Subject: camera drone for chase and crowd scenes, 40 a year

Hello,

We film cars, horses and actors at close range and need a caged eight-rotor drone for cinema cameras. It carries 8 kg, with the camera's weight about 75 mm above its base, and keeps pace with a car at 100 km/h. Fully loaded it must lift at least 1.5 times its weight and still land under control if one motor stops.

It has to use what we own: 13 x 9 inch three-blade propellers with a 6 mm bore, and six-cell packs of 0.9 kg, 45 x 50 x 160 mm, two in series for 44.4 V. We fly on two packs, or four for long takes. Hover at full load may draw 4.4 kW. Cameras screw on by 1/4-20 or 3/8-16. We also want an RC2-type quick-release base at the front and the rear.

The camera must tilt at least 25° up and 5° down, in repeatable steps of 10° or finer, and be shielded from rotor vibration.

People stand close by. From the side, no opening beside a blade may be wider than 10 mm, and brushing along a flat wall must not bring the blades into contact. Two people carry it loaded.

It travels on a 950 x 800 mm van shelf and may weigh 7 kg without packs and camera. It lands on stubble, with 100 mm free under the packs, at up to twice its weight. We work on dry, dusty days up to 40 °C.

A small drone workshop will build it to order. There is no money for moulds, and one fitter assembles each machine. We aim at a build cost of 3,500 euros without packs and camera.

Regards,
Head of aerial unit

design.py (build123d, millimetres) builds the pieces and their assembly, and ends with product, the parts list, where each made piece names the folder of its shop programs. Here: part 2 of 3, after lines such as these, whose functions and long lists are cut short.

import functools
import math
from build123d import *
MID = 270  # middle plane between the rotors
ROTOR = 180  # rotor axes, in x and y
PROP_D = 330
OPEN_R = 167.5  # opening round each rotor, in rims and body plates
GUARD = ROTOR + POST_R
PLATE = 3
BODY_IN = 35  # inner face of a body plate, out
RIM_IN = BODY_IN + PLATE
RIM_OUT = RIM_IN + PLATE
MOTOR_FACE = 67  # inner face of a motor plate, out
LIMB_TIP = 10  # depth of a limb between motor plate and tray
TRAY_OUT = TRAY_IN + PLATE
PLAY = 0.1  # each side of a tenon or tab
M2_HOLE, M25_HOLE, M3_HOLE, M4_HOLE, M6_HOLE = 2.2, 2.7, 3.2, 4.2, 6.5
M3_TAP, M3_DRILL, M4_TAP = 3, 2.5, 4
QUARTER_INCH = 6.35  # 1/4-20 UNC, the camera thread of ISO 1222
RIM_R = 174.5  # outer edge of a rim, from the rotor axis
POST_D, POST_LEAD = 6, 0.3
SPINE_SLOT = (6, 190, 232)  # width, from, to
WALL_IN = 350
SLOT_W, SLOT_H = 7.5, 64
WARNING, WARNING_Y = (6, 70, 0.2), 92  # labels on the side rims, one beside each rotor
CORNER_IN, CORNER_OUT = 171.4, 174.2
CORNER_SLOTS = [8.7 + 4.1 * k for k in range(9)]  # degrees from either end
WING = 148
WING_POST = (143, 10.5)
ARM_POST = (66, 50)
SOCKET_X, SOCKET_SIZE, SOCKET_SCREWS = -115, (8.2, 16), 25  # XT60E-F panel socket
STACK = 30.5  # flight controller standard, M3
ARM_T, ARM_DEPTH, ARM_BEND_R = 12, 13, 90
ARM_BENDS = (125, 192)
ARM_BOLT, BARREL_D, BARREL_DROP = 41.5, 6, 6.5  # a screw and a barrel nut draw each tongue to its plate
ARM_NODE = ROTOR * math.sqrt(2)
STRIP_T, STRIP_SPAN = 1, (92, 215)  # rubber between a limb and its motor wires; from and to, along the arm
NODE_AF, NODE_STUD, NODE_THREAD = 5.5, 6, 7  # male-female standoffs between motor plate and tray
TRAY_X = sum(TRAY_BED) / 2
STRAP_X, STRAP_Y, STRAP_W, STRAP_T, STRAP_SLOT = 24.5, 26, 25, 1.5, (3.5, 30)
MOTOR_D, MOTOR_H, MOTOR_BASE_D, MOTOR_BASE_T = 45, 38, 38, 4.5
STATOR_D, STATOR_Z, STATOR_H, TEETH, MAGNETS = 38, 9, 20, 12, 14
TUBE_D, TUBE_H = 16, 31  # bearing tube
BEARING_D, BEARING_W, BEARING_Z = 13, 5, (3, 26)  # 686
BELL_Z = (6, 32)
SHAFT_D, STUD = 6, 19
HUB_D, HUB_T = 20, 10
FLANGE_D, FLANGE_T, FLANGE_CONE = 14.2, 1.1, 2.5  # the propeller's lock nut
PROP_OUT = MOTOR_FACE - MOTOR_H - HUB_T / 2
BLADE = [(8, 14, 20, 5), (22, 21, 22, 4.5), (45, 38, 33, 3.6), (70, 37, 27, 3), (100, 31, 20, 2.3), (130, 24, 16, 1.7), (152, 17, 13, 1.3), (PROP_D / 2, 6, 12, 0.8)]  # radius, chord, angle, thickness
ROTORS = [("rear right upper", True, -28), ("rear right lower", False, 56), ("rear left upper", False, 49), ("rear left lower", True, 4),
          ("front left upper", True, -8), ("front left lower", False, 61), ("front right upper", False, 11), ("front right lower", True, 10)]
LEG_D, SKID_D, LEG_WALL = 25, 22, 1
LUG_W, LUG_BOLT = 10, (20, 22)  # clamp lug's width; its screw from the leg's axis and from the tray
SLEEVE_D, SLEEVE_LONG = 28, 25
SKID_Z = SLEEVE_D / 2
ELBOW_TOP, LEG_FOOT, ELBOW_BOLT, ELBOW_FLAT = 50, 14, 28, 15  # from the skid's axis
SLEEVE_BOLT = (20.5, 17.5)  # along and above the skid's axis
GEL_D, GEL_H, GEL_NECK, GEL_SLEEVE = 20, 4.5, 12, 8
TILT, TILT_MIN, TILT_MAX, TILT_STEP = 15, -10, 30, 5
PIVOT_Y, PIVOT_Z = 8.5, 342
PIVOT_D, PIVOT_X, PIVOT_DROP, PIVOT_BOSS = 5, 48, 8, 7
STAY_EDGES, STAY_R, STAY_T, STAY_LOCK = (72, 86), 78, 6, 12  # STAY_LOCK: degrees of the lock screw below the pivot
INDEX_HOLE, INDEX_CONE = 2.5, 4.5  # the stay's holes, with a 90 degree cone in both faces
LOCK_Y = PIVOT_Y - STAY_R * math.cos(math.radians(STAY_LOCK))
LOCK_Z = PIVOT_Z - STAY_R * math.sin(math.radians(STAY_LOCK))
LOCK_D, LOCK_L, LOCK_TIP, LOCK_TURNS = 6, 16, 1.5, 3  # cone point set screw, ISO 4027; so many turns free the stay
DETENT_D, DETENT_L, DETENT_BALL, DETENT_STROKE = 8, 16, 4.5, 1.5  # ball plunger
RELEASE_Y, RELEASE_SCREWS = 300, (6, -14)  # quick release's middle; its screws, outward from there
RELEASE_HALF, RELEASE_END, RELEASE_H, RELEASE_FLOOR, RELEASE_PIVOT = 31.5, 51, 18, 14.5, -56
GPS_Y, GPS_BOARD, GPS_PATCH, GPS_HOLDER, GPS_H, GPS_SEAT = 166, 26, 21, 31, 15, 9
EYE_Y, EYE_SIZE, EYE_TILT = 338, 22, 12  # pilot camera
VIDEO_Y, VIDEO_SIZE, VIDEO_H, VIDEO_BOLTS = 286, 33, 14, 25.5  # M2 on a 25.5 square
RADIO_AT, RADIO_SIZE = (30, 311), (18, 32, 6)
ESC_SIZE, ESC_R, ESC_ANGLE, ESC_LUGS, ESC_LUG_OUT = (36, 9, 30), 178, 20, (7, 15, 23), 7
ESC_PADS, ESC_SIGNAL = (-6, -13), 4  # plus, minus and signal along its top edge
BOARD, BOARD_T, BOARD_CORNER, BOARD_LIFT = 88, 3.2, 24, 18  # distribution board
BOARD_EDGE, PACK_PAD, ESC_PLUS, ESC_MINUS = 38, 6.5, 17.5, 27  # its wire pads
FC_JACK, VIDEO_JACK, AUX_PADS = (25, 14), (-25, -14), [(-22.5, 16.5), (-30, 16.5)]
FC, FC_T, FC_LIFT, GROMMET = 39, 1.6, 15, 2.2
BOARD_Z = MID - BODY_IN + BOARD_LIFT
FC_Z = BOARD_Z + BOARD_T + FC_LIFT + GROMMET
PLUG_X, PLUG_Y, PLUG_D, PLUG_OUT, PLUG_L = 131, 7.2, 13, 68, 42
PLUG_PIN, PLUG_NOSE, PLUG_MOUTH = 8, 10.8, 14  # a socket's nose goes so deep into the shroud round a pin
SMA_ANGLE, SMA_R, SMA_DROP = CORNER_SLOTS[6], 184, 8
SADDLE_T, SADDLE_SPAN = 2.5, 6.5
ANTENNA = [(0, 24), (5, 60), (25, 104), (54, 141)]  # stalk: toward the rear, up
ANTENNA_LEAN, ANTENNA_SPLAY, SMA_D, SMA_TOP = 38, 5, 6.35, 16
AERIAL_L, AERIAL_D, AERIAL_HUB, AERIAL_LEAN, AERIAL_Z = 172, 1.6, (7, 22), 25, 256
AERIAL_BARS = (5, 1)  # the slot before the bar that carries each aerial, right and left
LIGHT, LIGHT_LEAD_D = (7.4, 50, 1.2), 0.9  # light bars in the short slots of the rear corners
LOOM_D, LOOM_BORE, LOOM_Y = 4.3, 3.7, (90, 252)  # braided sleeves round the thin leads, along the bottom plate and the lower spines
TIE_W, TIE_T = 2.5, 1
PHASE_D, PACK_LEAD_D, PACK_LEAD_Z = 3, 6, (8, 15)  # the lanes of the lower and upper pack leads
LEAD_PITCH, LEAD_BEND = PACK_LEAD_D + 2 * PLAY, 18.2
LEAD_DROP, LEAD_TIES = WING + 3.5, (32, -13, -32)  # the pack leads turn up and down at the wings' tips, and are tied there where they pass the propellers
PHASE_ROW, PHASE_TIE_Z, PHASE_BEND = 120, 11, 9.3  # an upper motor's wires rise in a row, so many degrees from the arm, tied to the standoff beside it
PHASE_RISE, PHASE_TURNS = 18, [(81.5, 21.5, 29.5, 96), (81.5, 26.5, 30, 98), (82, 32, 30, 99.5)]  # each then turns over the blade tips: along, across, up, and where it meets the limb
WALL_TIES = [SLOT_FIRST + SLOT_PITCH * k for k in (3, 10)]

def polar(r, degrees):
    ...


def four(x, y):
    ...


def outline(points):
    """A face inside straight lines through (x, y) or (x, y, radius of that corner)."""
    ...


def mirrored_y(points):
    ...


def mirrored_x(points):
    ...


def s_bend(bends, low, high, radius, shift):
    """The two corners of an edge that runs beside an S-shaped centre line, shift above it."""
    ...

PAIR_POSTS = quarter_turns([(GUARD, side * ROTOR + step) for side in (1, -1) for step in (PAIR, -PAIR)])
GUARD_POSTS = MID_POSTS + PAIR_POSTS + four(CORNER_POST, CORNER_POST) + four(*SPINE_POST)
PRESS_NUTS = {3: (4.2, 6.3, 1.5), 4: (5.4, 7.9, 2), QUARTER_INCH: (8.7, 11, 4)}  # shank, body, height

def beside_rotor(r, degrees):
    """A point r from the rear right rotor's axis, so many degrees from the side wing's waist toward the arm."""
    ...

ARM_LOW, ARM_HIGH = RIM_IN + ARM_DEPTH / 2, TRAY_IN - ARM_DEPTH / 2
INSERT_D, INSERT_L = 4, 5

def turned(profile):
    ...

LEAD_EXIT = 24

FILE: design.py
def make_motor_bell():
    with BuildPart() as bell:
        with BuildSketch(Plane.XY.offset(BELL_Z[0])):
            Circle(MOTOR_D / 2)
            Circle(MOTOR_D / 2 - 1.3, mode=Mode.SUBTRACT)
        extrude(amount=BELL_Z[1] - BELL_Z[0])
        with BuildSketch(Plane.XY.offset(STATOR_Z)):
            with PolarLocations(STATOR_D / 2 + 1.4, MAGNETS):
                Rectangle(2.2, 7.4)
        extrude(amount=STATOR_H)
    return bell.part


def make_motor_cap():
    """The spoked cap with the shaft, its thrust collar and its M6 stud."""
    r, shaft, tip = MOTOR_D / 2, SHAFT_D / 2, MOTOR_H + STUD
    with BuildPart() as cap:
        add(turned([(0, 0.8), (4, 0.8), (4, BEARING_Z[0] - 0.05), (shaft, BEARING_Z[0] - 0.05), (shaft, TUBE_H + 0.05), (4, TUBE_H + 0.05), (4, 33), (8, 34), (r - 2, 33), (r - 2, BELL_Z[1]), (r, BELL_Z[1]),
                    (r, 34), (r - 1, 35), (8, MOTOR_H - 1), (8, MOTOR_H), (shaft, MOTOR_H), (shaft, tip - 0.6), (shaft - 0.6, tip), (0, tip)]))
        with BuildSketch(Plane.XY.offset(BELL_Z[1])):
            with PolarLocations(0, 6):
                add(outline([(9.5, 3.2, 1), (17.5, 8, 1.5), (20, 0, 10), (17.5, -8, 1.5), (9.5, -3.2, 1)]))
        extrude(amount=MOTOR_H, mode=Mode.SUBTRACT)
    return cap.part


def aerofoil(radius, chord, angle, thick, hand):
    """A blade's section across x; hand 1 leads toward +y."""
    stations = ((0.5, 0), (0.42, 0.42), (0.2, 0.75), (-0.1, 0.68), (-0.5, 0.08)), ((0.5, 0), (0.42, -0.25), (0.2, -0.25), (-0.1, -0.15), (-0.5, -0.08))
    c, s = polar(1, angle)
    x = math.sqrt(radius ** 2 - (chord / 2) ** 2) if radius == PROP_D / 2 else radius
    top, bottom = ([Vector(x, hand * (u * chord * c - v * thick * s), u * chord * s + v * thick * c) for u, v in side] for side in stations)
    return Wire([Edge.make_spline(top, parameters=[0, 1, 2, 3, 4]), Edge.make_line(top[-1], bottom[-1]), Edge.make_spline(bottom[::-1], parameters=[0, 1, 2, 3, 4])])


def propeller(hand):
    with BuildPart() as prop:
        Cylinder(HUB_D / 2, HUB_T)
        with PolarLocations(0, 3):
            add(Solid.make_loft([aerofoil(*row, hand) for row in [(6, *BLADE[0][1:])] + BLADE[1:]]))
        Cylinder(SHAFT_D / 2 + 0.02, 2 * HUB_T, mode=Mode.SUBTRACT)
    return prop.part


def make_propeller_cw():
    return propeller(-1)


def make_propeller_ccw():
    return propeller(1)


# ---------------------------------------------------------------- bought: fittings
def make_release_base():
    """Camera quick release of the RC2 kind; +y points away from the body."""
    with BuildPart() as base:
        with BuildSketch():
            add(outline(mirrored_x([(RELEASE_HALF, RELEASE_END, 4), (RELEASE_HALF, -48, 4), (7, RELEASE_PIVOT - 11, 8)])))
        extrude(amount=RELEASE_H)
        chamfer(base.edges().group_by(Axis.Z)[-1], 0.8)
        with BuildSketch(Plane.XY.offset(RELEASE_FLOOR)):  # the seat of the camera's plate
            add(outline(mirrored_x([(27, 37), (27, -39)])))
            add(outline(mirrored_x([(10, 42, 2), (10, 36)])))
        extrude(amount=RELEASE_H, mode=Mode.SUBTRACT)
        with BuildSketch(Plane.XY.offset(RELEASE_FLOOR - 1)):
            with GridLocations(29, 31, 2, 2):
                RectangleRounded(12, 27, 2)
            with Locations((0, -41)):
                Rectangle(20, 8)
        extrude(amount=RELEASE_H, mode=Mode.SUBTRACT)
        with BuildSketch(Plane.XY.offset(6)):
            with Locations((18.5, 42), (-18.5, 42)):
                RectangleRounded(15, 11, 1.5)
        extrude(amount=RELEASE_H, mode=Mode.SUBTRACT)
        with BuildSketch():  # cored out from below
            with GridLocations(38, 36, 2, 2):
                RectangleRounded(20, 33, 3)
        extrude(amount=RELEASE_FLOOR - 4, mode=Mode.SUBTRACT)
        with Locations((0, RELEASE_SCREWS[0], RELEASE_FLOOR)):
            CounterSinkHole(M6_HOLE / 2, 6.72, RELEASE_FLOOR, 90)
        with Locations((0, RELEASE_SCREWS[1], RELEASE_FLOOR)):
            Hole(QUARTER_INCH / 2, RELEASE_FLOOR)
        with Locations((0, RELEASE_PIVOT, RELEASE_H)):
            Hole(3, 8)
    return base.part


def make_release_lever():
    with BuildPart() as lever:
        with BuildSketch():
            Circle(11.5)
            add(outline([(0, -7), (0, 3), (-22, 3, 6), (-35, 8, 2), (-35, -6, 3)]))
            Circle(3, mode=Mode.SUBTRACT)
        extrude(amount=5)
        chamfer(lever.edges().group_by(Axis.Z)[-1], 0.6)
    return lever.part


def make_release_pivot():
    with BuildPart() as screw:
        add(turned([(0, -13), (3, -13), (3, 0), (7.5, 0), (7.5, 1.6, 1), (0, 1.6)]))
        with Locations((0, 0, 1.6)):
            Box(16, 1, 1.6, rotation=(0, 0, 40), mode=Mode.SUBTRACT)
    return screw.part


def make_release_catch():
    with BuildPart() as catch:
        with BuildSketch():
            SlotOverall(38, 11, rotation=90)
        extrude(amount=9)
        fillet(catch.edges().group_by(Axis.Z)[-1], 1.5)
    return catch.part


STRAP_LOOP = [(STRAP_X, -PLATE - 0.75, 1.6), (STRAP_X, 4, 3), (32, 9, 4), (32, 24, 8), (-10, 35, 60), (-58, 38, 12), (-60, 14, 10), (-STRAP_X, 5, 4), (-STRAP_X, -PLATE - 0.75, 1.6)]


def beside_loop(points, shift):
    """The anticlockwise loop through points, moved outward by shift."""
    moved = []
    for before, (x, y, r), after in zip(points[-1:] + points[:-1], points, points[1:] + points[:1]):
        a, b = Vector(x - before[0], y - before[1]).normalized(), Vector(after[0] - x, after[1] - y).normalized()
        out = Vector(a.Y + b.Y, -a.X - b.X) * (shift / (1 + a.dot(b)))
        moved.append((x + out.X, y + out.Y, r + math.copysign(1, a.cross(b).Z) * shift))
    return moved


def make_strap():
    """z = 0 is the tray's top."""
    with BuildPart() as strap:
        with BuildSketch(Plane.XZ):
            add(outline(beside_loop(STRAP_LOOP, STRAP_T / 2)))
            add(outline(beside_loop(STRAP_LOOP, -STRAP_T / 2)), mode=Mode.SUBTRACT)
        extrude(amount=STRAP_W / 2, both=True)
        with BuildSketch(Plane((-12, 0, 35.5), z_dir=(3, 0, 48), x_dir=(48, 0, -3))):  # the tab that lies on top
            add(outline(mirrored_y([(0, STRAP_W / 2 - PLAY), (-54, STRAP_W / 2 - PLAY, 12)])))
        extrude(amount=2)
    return strap.part


def make_strap_buckle():
    with BuildPart() as buckle:
        with BuildSketch():
            RectangleRounded(STRAP_W + 4, STRAP_T + 4, 2)
            Rectangle(STRAP_W, STRAP_T, mode=Mode.SUBTRACT)
        extrude(amount=2, both=True)
    return buckle.part


def make_warning_label():
    """Its words are not drawn."""
    with BuildPart() as label:
        with BuildSketch():
            Rectangle(*WARNING[:2])
        extrude(amount=WARNING[2])
    return label.part


def make_gel_damper():
    """Half a damper, its flange squeezed from 5.5 to 4.5: it stands on z = 0, and its neck goes half through the base."""
    return turned([(GEL_SLEEVE / 2, 0), (GEL_D / 2, 0, 1.5), (GEL_D / 2, GEL_H, 1.5), (GEL_NECK / 2, GEL_H), (GEL_NECK / 2, GEL_H + PLATE / 2), (GEL_SLEEVE / 2, GEL_H + PLATE / 2)])


def make_skid_plug():
    bore = SKID_D / 2 - LEG_WALL
    ribs = [p for z in (-2, -5, -8) for p in ((bore - 0.3, z), (bore + 0.3, z), (bore - 0.3, z - 2))]
    return turned([(0, 5), (SLEEVE_D / 2, 5, 2), (SLEEVE_D / 2, 0), (bore - 0.3, 0), *ribs, (bore - 1, -12), (bore - 2.5, -12), (bore - 2.5, 0), (0, 0)])


def tie(w, h):
    """A cable tie drawn round a w x h bundle that runs along y; its head is at +x, -z."""
    with BuildPart() as loop:
        with BuildSketch(Plane.XZ):
            RectangleRounded(w + 2 * TIE_T, h + 2 * TIE_T, TIE_T)
            Rectangle(w, h, mode=Mode.SUBTRACT)
        extrude(amount=TIE_W / 2, both=True)
        with Locations((w / 2 + 2, 0, 1.4 - h / 2)):
            Box(3.2, 4, 3.6)
    return loop.part


def tie_round(corners):
    """A cable tie drawn tight round the anticlockwise corners (x, y, radius); its head sits on the first side."""
    start, end = (Vector(*p[:2]) for p in corners[:2])
    with BuildPart() as loop:
        with BuildSketch():
            add(outline(beside_loop(corners, TIE_T)))
            add(outline(corners), mode=Mode.SUBTRACT)
        extrude(amount=TIE_W / 2, both=True)
        with Locations(Location(Plane((start + end) / 2, x_dir=end - start)) * Pos(0, -2)):
            Box(3.6, 3.2, 4)
    return loop.part


def spine_and_lead(along, d):
    """The corners round a spine, so far from the centre, with a lead of diameter d lying on it."""
    half = ROTOR - math.sqrt(OPEN_R ** 2 - (abs(along - ROTOR) + TIE_W / 2) ** 2) + 0.02
    return [(half, 0, 0), (0, half * math.tan(2 * math.atan(d / 2 / half)), d / 2), (-half, 0, 0), (-half, -PLATE, 0), (half, -PLATE, 0)]


PHASE_RISERS = [POST_D / 2 - PHASE_D / 2 + k * (PHASE_D + PLAY) for k in (1, 2, 3)]  # from the standoff's axis


def post_and_wires():
    """The corners round a standoff and the three phase wires that stand in a row along x."""
    r = POST_D / 2
    taper = math.asin((r - PHASE_D / 2) / PHASE_RISERS[-1])
    apex = r / math.sin(taper)
    return [(apex, 0, PHASE_D / 2), *[(-r, side * (apex + r) * math.tan(taper), r) for side in (1, -1)]]


LOOM_BEND = 15
LOOM_WAY = [(LOOM_Y[0], LOOM_D / 2 - BODY_IN), (WING + 2, LOOM_D / 2 - BODY_IN), (WING + 14, LOOM_D / 2 - RIM_IN), (LOOM_Y[1], LOOM_D / 2 - RIM_IN)]


def make_loom_sleeve():
    """Lies on the bottom plate, and steps down onto the lower spine."""
    with BuildPart() as sleeve:
        with BuildLine(Plane.YZ):
            FilletPolyline(*LOOM_WAY, radius=LOOM_BEND)
        with BuildSketch(Plane.XZ.offset(-LOOM_Y[0])):
            with Locations((0, LOOM_WAY[0][1])):
                Circle(LOOM_D / 2)
                Circle(LOOM_BORE / 2, mode=Mode.SUBTRACT)
        sweep()
    return sleeve.part


ARM_TIE = (ARM_T, ARM_DEPTH + STRIP_T + PHASE_D + 0.3)
RIM_TIE = (RIM_R - OPEN_R + 1.7, RIM_OUT - SLOT_H / 2 + 0.3)
SADDLE_TIE = (RIM_R - OPEN_R + 2 * PLAY, RIM_TIE[1] + SADDLE_T)
ESC_TIE = (ESC_SIZE[2] + PLATE, ESC_SIZE[1] + 2 * PLAY)
SPINE_TIE = (PLATE + LOOM_D, LOOM_D)
LINK_TIE = (2 * LEAD_PITCH, PLATE + LEAD_PITCH)
LEAD_TIE = beside_loop([(LEAD_DROP, -LEAD_PITCH / 2, 0), (LEAD_DROP, LEAD_PITCH / 2, 0), (*WING_POST, 0), (WING_POST[0], -WING_POST[1], 0)], POST_D / 2)  # round two pack leads and two standoffs
AERIAL_TIE = (CORNER_OUT - CORNER_IN + AERIAL_HUB[0] + 0.1, 9)


# ---------------------------------------------------------------- bought: electrics
def make_speed_controller():
    """In its shrink sleeve, standing on one long edge; the motor lugs are at -x."""
    with BuildPart() as esc:
        with BuildSketch(Plane.XZ):
            with Locations((0, ESC_SIZE[2] / 2)):
                RectangleRounded(ESC_SIZE[0], ESC_SIZE[2], 1.5)
        extrude(amount=ESC_SIZE[1] / 2, both=True)
        chamfer(esc.edges().group_by(Axis.Y)[0] + esc.edges().group_by(Axis.Y)[-1], 0.8)
        with Locations([(x, 0, ESC_SIZE[2]) for x in ESC_PADS]):
            Cylinder(2.6, 4)
    return esc.part


def make_controller_lugs():
    with BuildPart() as lugs:
        with Locations((-0.5, 0, ESC_LUGS[1])):
            Box(1, 1.6, 22)
        with BuildSketch(Plane.XZ):
            with Locations([(-ESC_LUG_OUT / 2 - 0.25, z) for z in ESC_LUGS]):
                RectangleRounded(ESC_LUG_OUT - 0.5, 5.5, 2)
        extrude(amount=2.2, both=True)
    return lugs.part


FC_PORT = 17  # its sockets from the middle


def make_flight_controller():
    with BuildPart() as fc:
        with BuildSketch():
            RectangleRounded(FC, FC, 3)
            with GridLocations(STACK, STACK, 2, 2):
                Circle(2, mode=Mode.SUBTRACT)
        extrude(amount=FC_T)
        with BuildSketch(Plane.XY.offset(FC_T)):
            Rectangle(12, 12)  # processor
            with Locations((10, 0), (-10, 0)):
                Rectangle(3, 3)  # gyro, barometer
        extrude(amount=1.4)
        with BuildSketch(Plane.XY.offset(FC_T)):
            with PolarLocations(FC_PORT, 4):
                Rectangle(5, 20)  # keyed sockets
        extrude(amount=4)
    return fc.part


def make_grommet():
    return turned([(1.5, -GROMMET), (3.2, -GROMMET), (3.2, 0), (2, 0), (2, FC_T), (3.2, FC_T), (3.2, FC_T + GROMMET), (1.5, FC_T + GROMMET)])


def make_video_unit():
    with BuildPart() as unit:
        with BuildSketch():
            RectangleRounded(VIDEO_SIZE, VIDEO_SIZE, 3)
        extrude(amount=VIDEO_H)
        with Locations((0, 0, VIDEO_H)):
            with GridLocations(3.5, 0, 7, 1):
                Box(1.8, VIDEO_SIZE - 8, 4, mode=Mode.SUBTRACT)
        with GridLocations(VIDEO_BOLTS, VIDEO_BOLTS, 2, 2):
            Cylinder(1, 10, mode=Mode.SUBTRACT)
    return unit.part


def make_pilot_camera():
    """Looks along -y."""
    with BuildPart() as camera:
        with BuildSketch(Plane.XZ.offset(-8)):
            RectangleRounded(EYE_SIZE, EYE_SIZE, 3)
        extrude(amount=16)
        with BuildSketch(Plane.XZ.offset(8)):
            Circle(8)
        extrude(amount=6)
        with BuildSketch(Plane.XZ.offset(14)):
            Circle(10)
        extrude(amount=4)
        chamfer(camera.edges().group_by(Axis.Y)[0], 1)
        with BuildSketch(Plane.XZ.offset(18)):
            Circle(6.5)
        extrude(amount=-2, mode=Mode.SUBTRACT)
        with Locations((EYE_SIZE / 2, 0), (-EYE_SIZE / 2, 0)):
            Cylinder(1, 8, rotation=(0, 90, 0), mode=Mode.SUBTRACT)
    return camera.part


def make_camera_lens():
    return turned([(0, 0), (6.5, 0), (6.5, 0.5), (2, 1.7, 10), (0, 1.7)])


def make_radio():
    with BuildPart() as radio:
        with BuildSketch():
            RectangleRounded(*RADIO_SIZE[:2], 2)
        extrude(amount=RADIO_SIZE[2])
        chamfer(radio.edges().group_by(Axis.Z)[-1], 1)
    return radio.part


GPS_T = 6.5


def make_gps_receiver():
    with BuildPart() as gps:
        with BuildSketch():
            RectangleRounded(GPS_BOARD, GPS_BOARD, 2)
        extrude(amount=GPS_T)
    return gps.part


def make_gps_patch():
    with BuildPart() as patch:
        with BuildSketch():
            RectangleRounded(GPS_PATCH, GPS_PATCH, 1.5)
        extrude(amount=4)
        with Locations((0, 0, 4)):
            Box(GPS_PATCH - 4, GPS_PATCH - 4, 0.4)
    return patch.part


def make_accessory_socket():
    """Its flange bears under the top plate, on z = 0."""
    with BuildPart() as socket:
        with BuildSketch():
            RectangleRounded(SOCKET_SIZE[0] + 2, SOCKET_SCREWS + 8, 3)
            with GridLocations(0, SOCKET_SCREWS, 1, 2):
                Circle(1.25, mode=Mode.SUBTRACT)
        extrude(amount=-4)
        with BuildSketch(Plane.XY.offset(-7)):
            RectangleRounded(*SOCKET_SIZE, 2)
        extrude(amount=13)
        with Locations((0, 3.6, 6), (0, -3.6, 6)):
            Hole(2.2, 8)
    return socket.part


PLUG_GRIP = [(0, 0), (4.5, 0), (5.2, 14), (PLUG_D / 2, 16), (PLUG_D / 2, 20), (PLUG_D / 2 - 0.3, 21)]  # the lead enters at z = 0
PLUG_FLOOR, SOCKET_R = PLUG_L - PLUG_MOUTH, PLUG_PIN / 2 + 0.7


def make_red_plug():
    """Plus: a shroud round a pin. It takes only a socket, and so only a pack's plus lead."""
    r, mouth = PLUG_GRIP[-1][0], PLUG_NOSE / 2 + PLAY
    return turned(PLUG_GRIP + [(r, PLUG_L), (mouth + 0.3, PLUG_L), (mouth, PLUG_L - 0.6), (mouth, PLUG_FLOOR), (0, PLUG_FLOOR)])


def make_black_plug():
    """Minus: a socket in a nose, which goes only into the shroud on a pack's minus lead."""
    r, nose = PLUG_GRIP[-1][0], PLUG_NOSE / 2
    return turned(PLUG_GRIP + [(r, PLUG_FLOOR), (nose, PLUG_FLOOR), (nose, PLUG_L - 0.6), (nose - 0.3, PLUG_L), (SOCKET_R, PLUG_L), (SOCKET_R, PLUG_FLOOR), (0, PLUG_FLOOR)])


def make_plug_contact():
    return turned([(0, 0), (PLUG_PIN / 2, 0), (PLUG_PIN / 2, 12, 1), (2, 12), (2, 4), (0, 4)])


def make_plug_socket():
    return turned([(0, 0), (SOCKET_R, 0), (SOCKET_R, 13), (PLUG_PIN / 2 + 0.3, 13), (PLUG_PIN / 2, 12.5), (PLUG_PIN / 2, 1), (0, 1)])


def make_light_bar():
    """A board that shines along +x."""
    with BuildPart() as bar:
        with BuildSketch(Plane.YZ):
            RectangleRounded(*LIGHT[:2], 2)
        extrude(amount=LIGHT[2])
        with BuildSketch(Plane.YZ.offset(LIGHT[2])):
            with GridLocations(0, 11, 1, 4):
                Rectangle(5, 5)
        extrude(amount=1.3)
    return bar.part


SMA_THREAD, SMA_NUT = 11, 9


def sma_hexagon(height, depth):
    """8 across flats, with the 1/4-36 thread of an SMA plug so deep from below."""
    with BuildPart() as nut:
        with BuildSketch():
            RegularPolygon(4, 6, major_radius=False)
        extrude(amount=height)
        Cylinder(SMA_D / 2, 2 * depth, mode=Mode.SUBTRACT)
    return nut.part


def make_sma_bulkhead():
    """Its hexagon bears under the holder's ear, on z = 0."""
    with BuildPart() as jack:
        add(turned([(0, -9), (1.6, -9), (1.6, -2), (SMA_D / 2, -2), (SMA_D / 2, SMA_THREAD), (0, SMA_THREAD)]))
        with BuildSketch(Plane.XY.offset(-2)):
            RegularPolygon(4, 6, major_radius=False)
        extrude(amount=2)
    return jack.part


def make_video_antenna():
    with BuildPart() as stalk:
        add(turned([(0, 0), (3.8, 0), (3.8, 10, 0.5), (3.3, 10), (3.3, ANTENNA[0][1], 0.5), (0, ANTENNA[0][1])]))  # the boot
        with BuildLine(Plane.YZ):
            Spline(*ANTENNA, tangents=((0, 1), polar(1, 90 - ANTENNA_LEAN)))
        with BuildSketch(Plane.XY.offset(ANTENNA[0][1])):
            Circle(2.3)
        sweep()
    return stalk.part


def make_antenna_cap():
    return turned([(0, 0), (3.5, 0), (3.5, 6), (10, 6, 2), (10, 19, 2), (0, 19)])


def make_aerial():
    """A dipole for the control link, along z."""
    end = [(0, AERIAL_L / 2), (1.6, AERIAL_L / 2, 1), (1.6, AERIAL_L / 2 - 14), (AERIAL_D / 2, AERIAL_L / 2 - 15), (AERIAL_D / 2, AERIAL_HUB[1] / 2 + 5), (AERIAL_HUB[0] / 2, AERIAL_HUB[1] / 2)]
    return turned(mirrored_y(end))


# ---------------------------------------------------------------- bought: fasteners
def screw(kind, d, length):
    """ISO 7380-1 (button), ISO 7380-2 (flanged), ISO 4762 (cap) or ISO 10642 (flat), with its hexagon socket."""
    r, tip = d / 2, 0.12 * d
    head_r, high = {"button": ({2.5: 4.7, 3: 5.7, 4: 7.6, QUARTER_INCH: 11.1}.get(d, 0) / 2, 0.55 * d), "flanged": (1.15 * d, 0.55 * d),
                    "cap": ({2: 3.8, 3: 5.5}.get(d, 0) / 2, d), "flat": (1.12 * d, 0)}[kind]
    head = {"button": [(r, 0), (head_r, 0), (head_r, 0.15 * high), (0.8 * head_r, 0.7 * high), (0.45 * head_r, high)],
            "flanged": [(r, 0), (head_r, 0), (head_r, 0.35 * high), (0.75 * head_r, 0.42 * high), (0.6 * head_r, 0.8 * high), (0.4 * head_r, high)],
            "cap": [(r, 0), (head_r, 0), (head_r, 0.9 * high), (head_r - 0.1 * d, high)], "flat": [(r, r - head_r), (head_r, 0)]}[kind]
    with BuildPart() as piece:
        add(turned([(0, -length), (r - tip, -length), (r, tip - length), *head, (0, high)]))
        with BuildSketch(Plane.XY.offset(high)):
            RegularPolygon((0.78 if kind == "cap" else 0.65) * d / 2, 6, major_radius=False)
        extrude(amount=-0.35 * d, mode=Mode.SUBTRACT)
    return piece.part


LOCK_NUTS = {3: (5.5, 2.4, 4), 6: (10, 5.2, 7)}  # across flats, height of the hexagon, whole height


def lock_nut(d):
    """ISO 10511, with its nylon ring."""
    flats, hexagon, high = LOCK_NUTS[d]
    with BuildPart() as nut:
        with BuildSketch():
            RegularPolygon(flats / 2, 6, major_radius=False)
        extrude(amount=hexagon)
        add(turned([(0, hexagon), (0.47 * flats, hexagon), (0.4 * flats, high), (0, high)]))
        Cylinder(d / 2, 3 * high, mode=Mode.SUBTRACT)
    return nut.part


def make_propeller_nut():
    """A low lock nut whose flange spreads the clamp over the nylon hub."""
    bore, r = SHAFT_D / 2, FLANGE_D / 2
    with BuildPart() as nut:
        add(lock_nut(SHAFT_D))
        add(turned([(bore, 0), (r, 0), (r, FLANGE_T), (bore, FLANGE_CONE)]))
    return nut.part


def press_nut(d):
    shank, body, high = PRESS_NUTS[d]
    return turned([(d / 2, -0.9), (shank / 2, -0.9), (shank / 2, 0), (body / 2, 0), (body / 2, high), (d / 2, high)])


def spacer(bore, d, length):
    return turned([(bore / 2, 0), (d / 2, 0), (d / 2, length), (bore / 2, length)])


def make_insert():
    return turned([(M3_TAP / 2, 0), (INSERT_D / 2, 0), (INSERT_D / 2, -INSERT_L), (M3_TAP / 2, -INSERT_L)])


def make_pivot_screw():
    with BuildPart() as piece:
        add(turned([(0, -8), (1.6, -8), (2, -7.6), (2, -2), (1.5, -2), (1.5, 0), (PIVOT_D / 2 - 0.02, 0), (PIVOT_D / 2 - 0.02, 10), (4.5, 10), (4.5, 13.6), (4.1, 14), (0, 14)]))
        with BuildSketch(Plane.XY.offset(14)):
            RegularPolygon(1.25, 6, major_radius=False)
        extrude(amount=-2, mode=Mode.SUBTRACT)
    return piece.part


def make_node_sleeve():
    """A male-female standoff; its stud points down from z = 0."""
    with BuildPart() as standoff:
        with BuildSketch():
            RegularPolygon(NODE_AF / 2, 6, major_radius=False)
        extrude(amount=LIMB_TIP)
        add(turned([(0, -NODE_STUD), (1.2, -NODE_STUD), (M3_TAP / 2, 0.3 - NODE_STUD), (M3_TAP / 2, 0), (0, 0)]))
        with Locations((0, 0, LIMB_TIP)):
            Hole(M3_TAP / 2, NODE_THREAD)
    return standoff.part


def make_barrel_nut():
    """Its thread runs along y; the slot in its end lines it up."""
    with BuildPart() as nut:
        Cylinder(BARREL_D / 2 - 0.02, ARM_T)
        chamfer(nut.edges().filter_by(GeomType.CIRCLE), 0.4)
        Cylinder(M3_TAP / 2, 2 * BARREL_D, rotation=(90, 0, 0), mode=Mode.SUBTRACT)
        with Locations((0, 0, ARM_T / 2)):
            Box(1, BARREL_D, 2, mode=Mode.SUBTRACT)
    return nut.part


LOCK_CONE = (LOCK_D - LOCK_TIP) / 2


def make_lock_screw():
    """Its point is at z = 0."""
    r = LOCK_D / 2
    with BuildPart() as piece:
        add(turned([(0, 0), (LOCK_TIP / 2, 0), (r, LOCK_CONE), (r, LOCK_L - 0.5), (r - 0.5, LOCK_L), (0, LOCK_L)]))
        with BuildSketch(Plane.XY.offset(LOCK_L)):
            RegularPolygon(1.5, 6, major_radius=False)
        extrude(amount=-3.5, mode=Mode.SUBTRACT)
    return piece.part


def make_detent_body():
    """The plunger's nose is at z = 0; the rolled lip keeps the ball in, the spring behind it is not drawn."""
    r, room = DETENT_D / 2, DETENT_BALL / 2 + 0.05
    with BuildPart() as body:
        add(turned([(0, -DETENT_L), (r - 0.6, -DETENT_L), (r, 0.6 - DETENT_L), (r, -0.6), (r - 0.6, 0), (room - 0.1, 0), (room - 0.1, -0.3), (room, -0.3), (room, -10), (0, -10)]))
        with Locations((0, 0, -DETENT_L)):
            Box(2 * DETENT_D, 1.2, 3, mode=Mode.SUBTRACT)
    return body.part


def make_detent_ball():
    with BuildPart() as ball:
        Sphere(DETENT_BALL / 2)
    return ball.part


# ---------------------------------------------------------------- where the copies stand
CENTRE = Pos(0, 0, MID)
OVER = Rot(180, 0, 0)
SWAP = Location((0, 0, 0), (1, 1, 0), 180)  # turns a corner upside down about its diagonal
FLAT_YZ = Location(Plane.YZ)
CORNERS = [CENTRE * Rot(0, 0, 90 * k) for k in range(4)]  # rear right, rear left, front left, front right
LIMBS = [corner * deck for corner in CORNERS for deck in (Location(), SWAP)]  # upper, lower
NODES = [limb * Pos(ROTOR, ROTOR) for limb in LIMBS]
MOTORS = [node * Pos(0, 0, MOTOR_FACE) * SWAP for node in NODES]
ENDS = [CORNERS[0], CORNERS[2]]  # rear and front, or right and left
DECKS = ENDS + [end * Rot(0, 180, 0) for end in ENDS]  # upper rear, upper front, lower rear, lower front
SIDES = ENDS + [end * OVER for end in ENDS]  # upper right, upper left, lower right, lower left
PROPS = [Pos((node * Pos(0, 0, PROP_OUT)).position) * Rot(0, 0, angle) for node, (_, _, angle) in zip(NODES, ROTORS)]
ARMS = [corner * Rot(0, 0, 45) * Rot(90, 0, 0) for corner in CORNERS]
BRACKETS = [side * Pos(GUARD, ROTOR) for side in (SIDES[0], SIDES[2], SIDES[1], SIDES[3])]
BRACKET_FEET = [place * foot for place in BRACKETS for foot in (Location(), OVER)]
BRACKET_POSTS = [(x, y) for x, y in PAIR_POSTS if abs(x) == GUARD]
RIM_POSTS = [p for p in GUARD_POSTS if p not in BRACKET_POSTS]

ELBOWS = [Pos(x, y, SKID_Z) * Rot(0, 0, 180 * (y > 0)) for x, y in four(ROTOR, ROTOR)]
MOUNTS = [node * Pos(0, 0, TRAY_OUT) for node in NODES[1::2]]
LUG_BOLTS = [mount * Rot(0, 0, 45) * Pos(LUG_BOLT[0], 0, LUG_BOLT[1]) * Rot(90, 0, 0) for mount in MOUNTS]
ELBOW_BOLTS = [Pos(x, y, SKID_Z + ELBOW_BOLT) * Rot(0, math.copysign(90, x), 0) for x, y in four(ROTOR, ROTOR)]
LUG_BOLTS += [elbow * Pos(0, *SLEEVE_BOLT) * Rot(0, turn, 0) for elbow, turn in zip(ELBOWS, (-90, 90, -90, 90))]
PIVOT = Pos(0, PIVOT_Y, PIVOT_Z)
TILTED = PIVOT * Rot(-TILT, 0, 0)
LOCK = Pos(0, LOCK_Y, LOCK_Z) * Rot(0, 90, 0)  # z runs to the right, from the stay's middle
DETENT_NOSE = -STAY_T / 2 - PLAY
DETENT_SEAT = (INDEX_CONE - STAY_T) / 2 - DETENT_BALL / math.sqrt(2)  # the ball's centre, seated in a cone
DETENT_SPARE = DETENT_NOSE + DETENT_STROKE - DETENT_BALL / 2 - DETENT_SEAT  # so far it is still pressed in there
RELEASES = [end * Pos(0, RELEASE_Y, RIM_OUT) for end in ENDS]
STRAPS = [side * Pos(ROTOR + TRAY_X, y, TRAY_OUT) for side in SIDES for y in (STRAP_Y, -STRAP_Y)]
ESC_X, ESC_Y = beside_rotor(ESC_R, ESC_ANGLE)
ESCS = [corner * place for corner in CORNERS for place in (Pos(ESC_Y, ESC_X, -BODY_IN) * Rot(0, 0, 90 + ESC_ANGLE), Pos(ESC_X, ESC_Y, -BODY_IN) * Rot(0, 0, -ESC_ANGLE))]
PHASE_POST = Pos(*ARM_POST[::-1]) * Rot(0, 0, 45 + PHASE_ROW)  # in a corner; x runs along the row of wires
STACK_AT = four(STACK / 2, STACK / 2)
EYE = Pos(0, -EYE_Y, MID)
LENS = EYE * Rot(-EYE_TILT, 0, 0)
RED_PLUGS = [end * place * Pos(0, 0, PLUG_OUT) for end in ENDS for place in (Pos(PLUG_X, PLUG_Y), Pos(PLUG_X, PLUG_Y) * OVER)]
BLACK_PLUGS = [end * place * Pos(0, 0, PLUG_OUT) for end in ENDS for place in (Pos(PLUG_X, -PLUG_Y), Pos(PLUG_X, -PLUG_Y) * OVER)]


def on_corner(side, end, degrees):
    """A frame on a rotor axis whose x points at the wall, so many degrees from the front (end -1) or rear (end 1) strut."""
    return Pos(side * ROTOR, end * ROTOR, MID) * Rot(0, 0, end * (90 - side * degrees))


def both_faces(points, out):
    """Screws that go down into the points from above, then those from below."""
    return [Pos(x, y, MID + out) for x, y in points] + [Pos(x, y, MID - out) * OVER for x, y in points]


def on_limb(r):
    """A frame on an arm limb's centre line, x along it."""
    slope = math.atan2(ARM_HIGH - ARM_LOW, ARM_BENDS[1] - ARM_BENDS[0]) * (r > ARM_BENDS[0])
    return Rot(0, 0, 45) * Pos(r, 0, ARM_LOW + math.tan(slope) * (r - ARM_BENDS[0])) * Rot(0, -math.degrees(slope), 0)


SADDLES = [on_corner(side, -1, SMA_ANGLE) * Pos(0, 0, RIM_OUT) for side in (1, -1)]
SMAS = [saddle * Pos(SMA_R, 0, -SMA_DROP) for saddle in SADDLES]
STALKS = [Pos((sma * Pos(0, 0, SMA_TOP)).position) * Rot(0, 0, -side * ANTENNA_SPLAY) for sma, side in zip(SMAS, (1, -1))]
AERIAL_AT = [on_corner(side, 1, (CORNER_SLOTS[k] + CORNER_SLOTS[k + 1]) / 2) * Pos(0, 0, AERIAL_Z - MID) for side, k in zip((1, -1), AERIAL_BARS)]
LIGHT_ANGLES, LIGHT_R = (CORNER_SLOTS[-1], 90 - CORNER_SLOTS[-1]), CORNER_IN + 0.2
LIGHTS = [on_corner(side, 1, angle) * Pos(LIGHT_R, 0) for side in (1, -1) for angle in LIGHT_ANGLES]
RIM_TIE_AT = {end: Pos(RIM_R + PLAY - RIM_TIE[0] / 2, 0, RIM_TIE[1] / 2 - RIM_OUT) * turn for end, turn in ((1, Rot(0, 180, 0)), (-1, OVER))}  # heads inside at the rear, outside in front
RIM_TIES = [CENTRE * Pos(side * x, end * ROTOR) * Rot(0, 0, 90 * end) * RIM_TIE_AT[end] for end in (1, -1) for side in (1, -1) for x in WALL_TIES]
RIM_TIES += [on_corner(side, end, CORNER_SLOTS[k]) * RIM_TIE_AT[end] for end in (1, -1) for side in (1, -1) for k in (0, 7)]
SADDLE_TIES = [on_corner(side, -1, CORNER_SLOTS[k]) * Pos((RIM_R + OPEN_R) / 2, 0, RIM_OUT + SADDLE_T - SADDLE_TIE[1] / 2) * OVER for side in (1, -1) for k in (5, 7)]


# ---------------------------------------------------------------- wiring
def lead(d, finish, frame, points):
    """A cable along straight runs through points (x, y, z) or (x, y, z, bend radius), with a bend at each corner."""
    at = [(frame * Pos(*p[:3])).position for p in points]
    ways = [(b - a).normalized() for a, b in zip(at, at[1:])]
    stations = [(at[0], ways[0])]
    for corner, given, before, after in zip(at[1:], points[1:], ways, ways[1:]):
        turn = math.radians(before.get_angle(after))
        radius = given[3] if len(given) > 3 else 3.3 * d
        reach = max(radius * math.tan(turn / 2), 2)
        stations += [(corner - before * reach, before), (corner + after * reach, after)]
    stations.append((at[-1], ways[-1]))
    return {"d": d, "finish": finish, "through": [["frame", [round(v, 2) for v in p], [round(v, 3) for v in way]] for p, way in stations]}


RED, BLACK, WHITE, YELLOW = "#c0281e rubber", "black rubber", "white rubber", "#e9b824 rubber"
BOARD_TOP = BOARD_Z + BOARD_T - MID
FC_TOP = FC_Z + FC_T + 4 - MID


def phase_wires():
    """Three from each speed controller, along the inner edge of a limb to its motor. The upper ones are tied to a standoff where they pass the propellers."""
    x, y = ESC_Y + (ESC_SIZE[0] / 2 + ESC_LUG_OUT) * math.sin(math.radians(ESC_ANGLE)), ESC_X - (ESC_SIZE[0] / 2 + ESC_LUG_OUT) * math.cos(math.radians(ESC_ANGLE))
    r, p, (dr, dp) = (x + y) / math.sqrt(2), (y - x) / math.sqrt(2), polar(1, ESC_ANGLE - 135)
    under = -(ARM_DEPTH + PHASE_D) / 2 - STRIP_T - PLAY
    wires = []
    for number, limb in enumerate(LIMBS):
        for k, lug in enumerate(ESC_LUGS):
            across = (k - 1) * (PHASE_D + 0.2)
            if number % 2:
                start = [(r, p, BODY_IN - lug), (r + 8 * dr, p + 8 * dp, BODY_IN - lug), (80 + 2 * k, 27 + k, 30), (96, across, ARM_LOW + under)]
            else:
                (u, v, _), (*turn, meet), z = (Rot(0, 0, -45) * PHASE_POST * Pos(PHASE_RISERS[k], 0)).position, PHASE_TURNS[k], lug - BODY_IN
                bends = [(u, v, z), (u, v, PHASE_RISE), turn, (meet, across, ARM_LOW + under)]
                start = [(r, p, z), (r + 8 * dr, p + 8 * dp, z), *[(*bend, PHASE_BEND) for bend in bends]]
            along = [(x, across, z, radius) for x, z, radius in s_bend(ARM_BENDS, ARM_LOW, ARM_HIGH, ARM_BEND_R, under)]
            wires.append(lead(PHASE_D, BLACK, limb * Rot(0, 0, 45), start + along + [(ARM_NODE - LEAD_EXIT, across, ARM_HIGH + under)]))
    return wires


def controller_wires():
    """Plus, minus and signal for each speed controller."""
    wires, top = [], ESC_SIZE[2] - BODY_IN
    for corner in CORNERS:
        for swap in (True, False):
            for along, z, (x, y, end), high, d, finish in ((ESC_PADS[0], top + 2, (BOARD_EDGE, ESC_PLUS, BOARD_TOP), 15, 3.6, RED), (ESC_PADS[1], top + 2, (BOARD_EDGE, ESC_MINUS, BOARD_TOP), 10, 3.6, BLACK),
                                                           (ESC_SIGNAL, top, (FC_PORT, 9, FC_TOP), 19, 1.5, WHITE)):
                u, v = polar(along, -ESC_ANGLE)
                path = [(ESC_X + u, ESC_Y + v, z), (ESC_X + u, ESC_Y + v, high), (x, y, high), (x, y, end)]
                wires.append(lead(d, finish, corner, [(b, a, c) if swap else (a, b, c) for a, b, c in path]))
    return wires


def pack_leads():
    """The two upper packs are one string: board plus, right pack, link, left pack, board minus. The lower plugs take a second string, the other way round.

    Every lead leaves between the two standoffs at a wing's tip, and is tied to them; both links cross under the board, tied to the bottom plate."""
    (low, high), floor = PACK_LEAD_Z, LEAD_PITCH / 2 - BODY_IN

    def to_plug(side, lane, up):
        y = side * LEAD_PITCH / 2
        bends = [(LEAD_DROP, y, lane), (LEAD_DROP, y, up * (RIM_IN + 7.5)), (PLUG_X, side * PLUG_Y, up * (PLUG_OUT - 11.8))]
        return [(*p, LEAD_BEND) for p in bends] + [(PLUG_X, side * PLUG_Y, up * PLUG_OUT)]

    def to_left(way):
        return [(-x, *rest) for x, *rest in way]

    upper, lower = ([(BOARD_EDGE, up * PACK_PAD, BOARD_TOP), (BOARD_EDGE, up * PACK_PAD, lane), (105, up * PACK_PAD, lane)] + to_plug(up, lane, up) for lane, up in ((high, 1), (low, -1)))
    links = [[(58, y, floor), (95, y, lane)] + to_plug(-up, lane, up) for y, lane, up in ((0, high, 1), (LEAD_PITCH, low, -1))]
    ways = [(upper, RED), (lower, BLACK), (to_left(upper), BLACK), (to_left(lower), RED)] + [(half[::-1] + to_left(half), BLACK) for half in links]
    return [lead(PACK_LEAD_D, finish, CENTRE, way) for way, finish in ways]


def by_rotor(side, end, r, degrees, z):
    """A point r from a rotor's axis, so many degrees from its front or rear strut."""
    c, s = polar(r, degrees)
    return side * (ROTOR + s), end * (ROTOR + c), z


def along_rim(side, end, slot, lift=0):
    """A thin lead's way on the lower rim, past the strut and round the corner, to just before a slot in the wall."""
    low, beside = 1 - RIM_IN + lift, WALL_IN - 1.2
    way = [(55, beside, low), (ROTOR - 16, beside, low), (ROTOR - 6, beside - 2.6, low + 1), (ROTOR + 6, beside - 2.6, low + 1)]
    return [(side * x, end * y, z) for x, y, z in way] + [by_rotor(side, end, OPEN_R + 1.5, a, low) for a in [*range(6, int(slot) - 5, 6), slot - 4]]


def in_sleeve(end, x, z, beyond=5):
    """A lead's way through the front (end -1) or rear (end 1) sleeve, so far beside and above its middle."""
    first, *bends, last = [(x, end * y, height + z) for y, height in LOOM_WAY]
    return [(x, first[1] + end * (0.6 * z - 5), first[2]), *[(*p, LOOM_BEND) for p in bends], (x, last[1] + end * beyond, last[2])]


def small_wires():
    """The leads of flight controller, video unit, pilot camera and satellite receiver have several cores and keyed plugs; each is drawn as one cable"""
    floor, flat, video, over, jack = 5 - RIM_IN, 1.1 - RIM_IN, VIDEO_SIZE / 2, FC_TOP + 7, BOARD_TOP + 4
    receiver, spine, deck = RIM_OUT + GPS_SEAT + 1.5, RIM_IN - 1, BODY_IN - 1.2
    x, y = VIDEO_JACK
    wires = [lead(2, BLACK, CENTRE, [(*FC_JACK, jack), (*FC_JACK, over), (FC_PORT, 2, over), (FC_PORT, 2, FC_TOP)]),
             lead(1.8, RED, CENTRE, [(x - 1.5, y, jack), (x - 1.5, y, over), (-8, -55, over), *in_sleeve(-1, -0.9, 0), (-3, video - VIDEO_Y, floor - 2)]),
             lead(1.8, BLACK, CENTRE, [(5.5, -FC_PORT, FC_TOP), (5.5, -FC_PORT, over), (8, -55, over), *in_sleeve(-1, 0.9, 0), (3, video - VIDEO_Y, floor - 2)]),
             lead(2, BLACK, CENTRE, [(0, 8 - EYE_Y, -1.5), (0, 22 - EYE_Y, -4.5), (0, 24 - EYE_Y, floor), (0, -video - VIDEO_Y, floor)]),
             lead(2, BLACK, CENTRE, [(0, GPS_Y + GPS_BOARD / 2, receiver), (0, SPINE_SLOT[1] + 9, receiver), (0, SPINE_SLOT[1] + 9, spine), (0, WING + 12, spine), (0, WING + 1, deck),
                                     (0, 120, deck), (-5, 80, 24), (-5, FC_PORT, 24), (-5, FC_PORT, FC_TOP)])]
    for k, finish in enumerate((RED, BLACK, WHITE, YELLOW)):
        pin, across, (u, v) = 1.4 * k - 1, RADIO_AT[0] - 2 + 1.4 * k, polar(1.2, 120 - 60 * k)
        wires.append(lead(1.2, finish, CENTRE, [(pin, FC_PORT, FC_TOP), (pin, FC_PORT, over + 1 + v), (u, 58 + 0.6 * v, over + 1 + v), *in_sleeve(1, u, v, 13 - 3 * k),
                                                (across, 290 - 2 * k, flat), (across, RADIO_AT[1] - RADIO_SIZE[1] / 2, flat)]))
    for (u, v), pin, finish in zip(AUX_PADS, (-3.6, 3.6), (RED, BLACK)):
        wires.append(lead(2.4, finish, CENTRE, [(u, v, BOARD_TOP), (u, v, 23), (-60, pin, 23), (-90, pin, 20), (SOCKET_X, pin, 20), (SOCKET_X, pin, BODY_IN - 7)]))
    for side, bar in zip((1, -1), AERIAL_BARS):
        start = [(side * video, -VIDEO_Y - 7, floor), (side * 28, -VIDEO_Y - 7, floor), (side * 34, -335, 1 - RIM_IN)]
        outside = [by_rotor(side, -1, r, SMA_ANGLE, z) for r, z in ((OPEN_R + 1, 3.5 - SLOT_H / 2), (SMA_R, 3.5 - SLOT_H / 2), (SMA_R, RIM_OUT - SMA_DROP - 9))]
        wires.append(lead(1.6, BLACK, CENTRE, start + along_rim(side, -1, SMA_ANGLE) + outside))
        start = [(RADIO_AT[0] + 3 * side, along, floor - 1.8) for along in (RADIO_AT[1] + RADIO_SIZE[1] / 2, 340)]
        outside = [by_rotor(side, 1, r, CORNER_SLOTS[bar], z) for r, z in ((OPEN_R + 1, 3.5 - SLOT_H / 2), (CORNER_OUT + 3, AERIAL_Z - MID - 9))]
        wires.append(lead(1.2, BLACK, CENTRE, start + along_rim(side, 1, CORNER_SLOTS[bar], 2.1) + outside))
    return wires


def light_wires():
    """Plus and minus from the 12 V jack, through the rear sleeve and along the rim to each corner's first light bar, and on to its second."""
    (x, y), flat, wires = VIDEO_JACK, 1 - RIM_IN, []

    def up_to_bar(side, angle):
        return [by_rotor(side, 1, r, angle, z) for r, z in ((CORNER_IN - 2.2, -33), (CORNER_IN - 0.9, -27), (LIGHT_R, 2 - LIGHT[1] / 2))]

    for k, place in enumerate([(0, 0), polar(1.4, 248), polar(1.4, 210), polar(1.4, 172)]):
        side, pole, pin, lane = 1 - 2 * (k // 2), k % 2, x + 3 - 1.1 * k, -2 - 1.1 * k
        first, second = (angle + 0.35 * pole for angle in LIGHT_ANGLES)
        start = [(pin, y, BOARD_TOP + 4), (pin, y, k - 2), (lane, 5, k - 2), (lane, 58, k - 2), *in_sleeve(1, *place), (lane, 275, flat + pole), (lane, 340, flat + pole)]
        wires += [lead(LIGHT_LEAD_D, (RED, WHITE)[pole], CENTRE, way)
                  for way in (start + along_rim(side, 1, LIGHT_ANGLES[0], pole) + up_to_bar(side, first - 0.8), up_to_bar(side, first + 0.45)[::-1] + up_to_bar(side, second))]
    return wires


# ---------------------------------------------------------------- parts list and order of assembly
def copies(name, *numbers):
    """copies("Post", 3) are the first three; copies("Post", 4, 6) the fourth to the sixth."""
    first, last = numbers if len(numbers) > 1 else (1, numbers[0])
    return [f"{name}-{n}" for n in range(first, last + 1)]


def made(material, finish, *names):
    return {name: {"folder": name.lower().replace(" ", "_"), "material": material, "finish": finish} for name in names}


def standard(size, finish, *names):
    return {name: {"bought": size, "finish": finish} for name in names}


def unit(name, material, finish, grams, *threads, **more):
    return {"bought": name, "material": material, "finish": finish, "grams": grams, **({"threads": list(threads)} if threads else {}), **more}


def thread(d, start, end, male=False, per_inch=None):
    pitch = 25.4 / per_inch if per_inch else {2: 0.4, 2.5: 0.45, 3: 0.5, 4: 0.7, 6: 1, 8: 1.25}[d]
    return {"male": male, "d": d, "pitch": pitch, "from": list(start), "to": list(end)}


def put(pieces, way=None, travel=None):
    return {"put": pieces, **({"from": [round(v, 4) for v in way], "travel": travel} if way else {})}


def moved(pieces, *path):
    return {"put": pieces, "path": [[round(v, 2) for v in move] for move in path]}


def axis_of(place, local=(0, 0, 1)):
    return tuple((place * Pos(*local)).position - place.position)


UP, DOWN = (0, 0, 1), (0, 0, -1)
CARBON, PHENOLIC, NYLON, FILAMENT, ALLOY, STEEL = "carbon fibre laminate", "phenolic laminate", "PA12", "PETG", "aluminium 6061-T6", "blackened steel"
MOTOR = "brushless outrunner motor 3820, 400 KV, 50.4 V, 60 A, shaft 6"
RELEASE = "camera quick release base, RC2 type"
CONTROLLER = "brushless speed controller 12S, 100 V, 80 A, with current telemetry"
FLIGHT = "flight controller 5 V, 30.5 x 30.5, gyro, accelerometer, barometer, 8 outputs, with grommets"
PLUG = "8 mm bullet plug 250 A, male, in a shroud"
SOCKET = "8 mm anti-spark bullet socket 250 A, female"
DETENT = "ball plunger M8 x 16, slot, steel, heavy spring, 38 to 65 N"
GPS = "satellite receiver 5 V with compass and patch antenna"
CAMERA = "pilot camera for the video unit"
STALK = "5.8 GHz stalk antenna with SMA plug"
STRAP = "hook and loop battery strap 25 x 300 with buckle"


def motor_copies(n):
    return [f"Motor {part}-{n}" for part in ("base", "stator", "windings")] + copies("Motor bearing", 2 * n - 1, 2 * n) + [f"Motor bell-{n}", f"Motor cap-{n}"]


def propeller_copy(n):
    clockwise = ROTORS[n - 1][1]
    return f"Propeller {'CW' if clockwise else 'CCW'}-{sum(r[1] == clockwise for r in ROTORS[:n])}"


def body_steps():
    """The leads are soldered to the preheated board on the bench, and it is varnished, before it goes in."""
    steps = [put(["Bottom plate-1"]), put(copies("Standoff", 12), UP, 20), put(copies("Body screw", 13, 24), DOWN, 20),
             *[put([f"Speed controller-{n}", f"Controller lugs-{n}"], UP, 80) for n in range(1, 9)], {"put": copies("Controller tie", 8) + copies("Link tie", 2), "in_place": "tied"},
             put(copies("Stack screw", 4), DOWN, 50), put(copies("Board spacer", 4), UP, 80), put(["Power board-1"], UP, 80), put(copies("Stack spacer", 4), UP, 80),
             put(["Flight controller-1", *copies("Grommet", 4)], UP, 60), put(copies("Grommet screw", 4), UP, 50)]
    for n, arm in enumerate(ARMS, 1):
        steps += [{"group": f"arm {n}", "steps": [put([f"Arm-{n}"]), put(copies("Barrel nut", 2 * n - 1, 2 * n), axis_of(arm), 15),
                                                  put([f"Arm strip-{2 * n - 1}"], DOWN, 15), put([f"Arm strip-{2 * n}"], UP, 15)]},
                  moved([f"@arm {n}"], (0, 0, PLATE + 0.2), Vector(axis_of(arm, (1, 0, 0))) * 200), put([f"Arm screw-{n + 4}"], DOWN, 20)]
    lid = [put(["Top plate-1"]), put(copies("Damper nut", 4), DOWN, 15), put(["Accessory socket-1"], DOWN, 20), put(copies("Socket screw", 2), UP, 15)]
    return steps + [{"group": "lid", "steps": lid}, put(["@lid"], UP, 70), put(copies("Arm screw", 4), UP, 20), put(copies("Body screw", 12), UP, 20)]


PROP_WAY = [(60, -55), (110, 0), (30, 70), (200, 0)]  # along and across an arm: a propeller's way out between the backs of two struts


def propeller_steps():
    steps = []
    for n, (motor, prop, (_, _, angle)) in enumerate(zip(MOTORS, PROPS, ROTORS), 1):
        diagonal = 45 + 90 * ((n - 1) // 2)
        inward, along, across = Vector(axis_of(motor)), Vector(polar(1, diagonal)), Vector(polar(1, diagonal + 90))
        one_blade_across = {"at": tuple(prop.position), "axis": UP, "angle": (diagonal + 90 - angle + 60) % 120 - 60}
        steps += [{**moved([propeller_copy(n)], inward * PROP_OUT, *[along * u + across * v for u, v in PROP_WAY]), "turn": one_blade_across},
                  moved([f"Propeller nut-{n}"], inward * 15, along * 200)]
    return steps


def drive_steps():
    """The lower trays lie on a jig until their motor screws hold them. Each motor plate comes with its four standoffs screwed in, and is fastened at once."""
    steps = [put(copies("Tray", 3, 4), DOWN, 25)]
    steps += [moved([f"Strut-{n}"], (0, 0, PLATE + 0.2), Vector(axis_of(node, (1, 0, 0))) * 180) for n, node in enumerate(NODES, 1)]
    steps.append(put(copies("Tray", 2), UP, 25))
    for n, (node, motor) in enumerate(zip(NODES, MOTORS), 1):
        inward, away, four_of = Vector(axis_of(motor)), Vector(axis_of(node, polar(1, 45) + (0,))), (4 * n - 3, 4 * n)
        plate = [put([f"Motor plate-{n}"]), put(copies("Node nut", *four_of), inward, 10), put(copies("Node sleeve", *four_of), -inward, 15)]
        steps += [{"group": f"node {n}", "steps": plate}, moved([f"@node {n}"], inward * (LIMB_TIP + 4), away * 260)]
        if n % 2:
            steps.append(put(copies("Node screw", 2 * n - 1, 2 * n + 2), UP, 30))
        steps += [moved(motor_copies(n), inward * 4, away * 260), put(copies("Motor screw", *four_of), -inward, 30)]
    for n in range(1, 5):
        steps += [{"group": f"mount {n}", "steps": [put([f"Leg mount-{n}"]), put(copies("Mount sleeve", 4 * n - 3, 4 * n), UP, 15)]}, put([f"@mount {n}"], DOWN, 20),
                  put(copies("Leg mount screw", 4 * n - 3, 4 * n), DOWN, 45)]
    return steps + propeller_steps()


def guard_steps():
    rim = len(RIM_POSTS)
    steps = [put(copies("End rim", 3, 4), DOWN, 90), put(copies("Side rim", 3, 4), DOWN, 90), moved(copies("Standoff", 13, 14), (0, 20, 0), (0, 0, 130)), moved(copies("Standoff", 15, 16), (0, -20, 0), (0, 0, 130)),
             put(copies("Spine screw", 3, 6), DOWN, 50), put(copies("Post", len(GUARD_POSTS)), UP, 130), put(copies("Rim screw", rim + 1, 2 * rim), DOWN, 50),
             put([*copies("Wall", 3), "Front wall-1"], UP, 130), put(copies("Corner wall", 4), UP, 130), put(["Radio receiver-1"], UP, 130), put(["Video unit-1"], UP, 130), put(copies("Video screw", 4), DOWN, 50),
             {"group": "eye", "steps": [put(["Camera cradle-1"]), put(copies("Cradle insert", 2), DOWN, 15), put(["Pilot camera-1", "Camera lens-1"], (0, -1, 0), 30),
                                        put(["Camera screw-1"], (1, 0, 0), 15), put(["Camera screw-2"], (-1, 0, 0), 15)]},
             moved(["@eye"], (0, 12, 0), (0, 0, 130)), put(copies("Cradle screw", 2), DOWN, 50)]
    for n in (1, 2):
        steps += [{"group": f"rim {n}", "steps": [put([f"End rim-{n}"]), put([f"{part}-{n}" for part in ("Quick release", "Release lever", "Release pivot", "Release catch")], UP, 20),
                                                  put(copies("Release washer", 2 * n - 1, 2 * n), DOWN, 10), put([f"Release screw-{n}"], DOWN, 25), put([f"Release bolt-{n}"], UP, 40), put([f"Release nut-{n}"], DOWN, 20)]}, put([f"@rim {n}"], UP, 70)]
    steps += [put(copies("Side rim", 2), UP, 60), put(copies("Rim screw", rim), UP, 50), put(copies("Spine screw", 2), UP, 50),
              {"group": "holder", "steps": [put(["GPS holder-1"]), put(copies("Holder sleeve", 2), UP, 15)]},
              put(["@holder"], UP, 50), put(copies("Holder screw", 2), UP, 50), put(["GPS receiver-1", "GPS patch-1"], UP, 50)]
    for n, side in ((1, 1), (2, -1)):
        handle = [put([f"Handle bracket-{2 * n - 1}"]), put([f"Handle-{n}"], (0, -side, 0), 40), put([f"Handle bracket-{2 * n}"], (0, -side, 0), 40)]
        handle += [put(copies("Bracket sleeve", 2 * k + 1, 2 * k + 2), axis_of(BRACKET_FEET[k]), 15) for k in range(4 * n - 4, 4 * n)]
        steps += [{"group": f"handle {n}", "steps": handle}, put([f"@handle {n}"], (side, 0, 0), 30)]
    return steps + [put(copies("Bracket screw", 8), UP, 45), put(copies("Bracket screw", 9, 16), DOWN, 45)]


def gear_steps():
    steps = [put(copies("Leg", 4), DOWN, 40)]
    for n, (rear, front) in enumerate(((1, 4), (2, 3)), 1):
        steps += [{"group": f"skid {n}", "steps": [put([f"Skid-{n}"]), put([f"Skid elbow-{rear}"], (0, 1, 0), 50), put([f"Skid elbow-{front}"], (0, -1, 0), 50),
                                                   put([f"Skid plug-{rear}"], (0, 1, 0), 20), put([f"Skid plug-{front}"], (0, -1, 0), 20)]}, put([f"@skid {n}"], DOWN, 50)]
    for n, bolt in enumerate(LUG_BOLTS, 1):
        steps += [put([f"Collar screw-{n}"], axis_of(bolt), 25), put([f"Collar nut-{n}"], axis_of(bolt, DOWN), 12)]
    for n, bolt in enumerate(ELBOW_BOLTS, 1):
        steps += [put([f"Elbow screw-{n}"], axis_of(bolt), 45), put([f"Elbow nut-{n}"], axis_of(bolt, DOWN), 15)]
    return steps


def mount_steps():
    up, down = axis_of(TILTED), axis_of(TILTED, DOWN)
    cradle = [put(["Camera plate-1"]), put(copies("Plate nut", 2), down, 10), put([*copies("Plate lug", 2), "Tilt stay-1"], down, 15), put(copies("Plate screw", 6), up, 15)]
    base = [put(["Damped base-1"]), put([*copies("Base lug", 2), "Tilt block-1"], UP, 15), put(copies("Base screw", 6), DOWN, 15)]
    return [put(copies("Damper sleeve", 4), UP, 50), put(copies("Gel damper", 4), UP, 50), {"group": "base", "steps": base}, put(["@base"], UP, 60),
            put(copies("Gel damper", 5, 8), UP, 50), put(copies("Damper washer", 4), UP, 50), put(copies("Damper screw", 4), UP, 50),
            {"group": "tilt", "steps": cradle}, moved(["@tilt"], (0, -20, 70)), put(["Pivot screw-1"], (1, 0, 0), 25), put(["Pivot screw-2"], (-1, 0, 0), 25),
            put(["Detent body-1", "Detent ball-1"], (-1, 0, 0), 110), put(["Lock screw-1"], (1, 0, 0), 110)]


def last_steps():
    plugs = [put([f"{colour} plug-{n}", f"Plug {metal}-{n}"], UP if n % 2 else DOWN, 40) for colour, metal in (("Red", "contact"), ("Black", "socket")) for n in range(1, 5)]
    antennas = [put(copies("Antenna holder", 2), UP, 30), {"put": copies("Holder tie", 4), "in_place": "tied"}]
    antennas += [put(copies("Antenna jack", 2), DOWN, 20), put(copies("Jack nut", 2), UP, 15)]
    antennas += [put([f"Antenna plug-{n}", f"Video antenna-{n}", f"Antenna cap-{n}"], UP, 15) for n in (1, 2)]
    antennas += [put([f"Aerial-{n}"], axis_of(place, (1, 0, 0)), 40) for n, place in enumerate(AERIAL_AT, 1)]
    lights = [put([f"Light bar-{n}"], axis_of(place, (1, 0, 0)), 40) for n, place in enumerate(LIGHTS, 1)]
    return [put(copies("Battery pad", 2), UP, 20), put(copies("Battery pad", 3, 4), DOWN, 20), put(copies("Warning label", 4), UP, 20), put(copies("Warning label", 5, 8), DOWN, 20),
            {"put": copies("Strap", 8), "in_place": "threaded"}, *[{"put": [f"Strap buckle-{n}"], "along": f"Strap-{n}"} for n in range(1, 9)], *plugs, *lights, *antennas,
            {"put": copies("Loom sleeve", 2), "in_place": "threaded"},
            {"put": copies("Aerial tie", 4) + copies("Rim tie", len(RIM_TIES)) + copies("Lead tie", 6) + copies("Spine tie", 4) + copies("Waist tie", 2) + ["GPS tie-1"] + copies("Arm tie", 16) + copies("Phase tie", 4), "in_place": "tied"}]
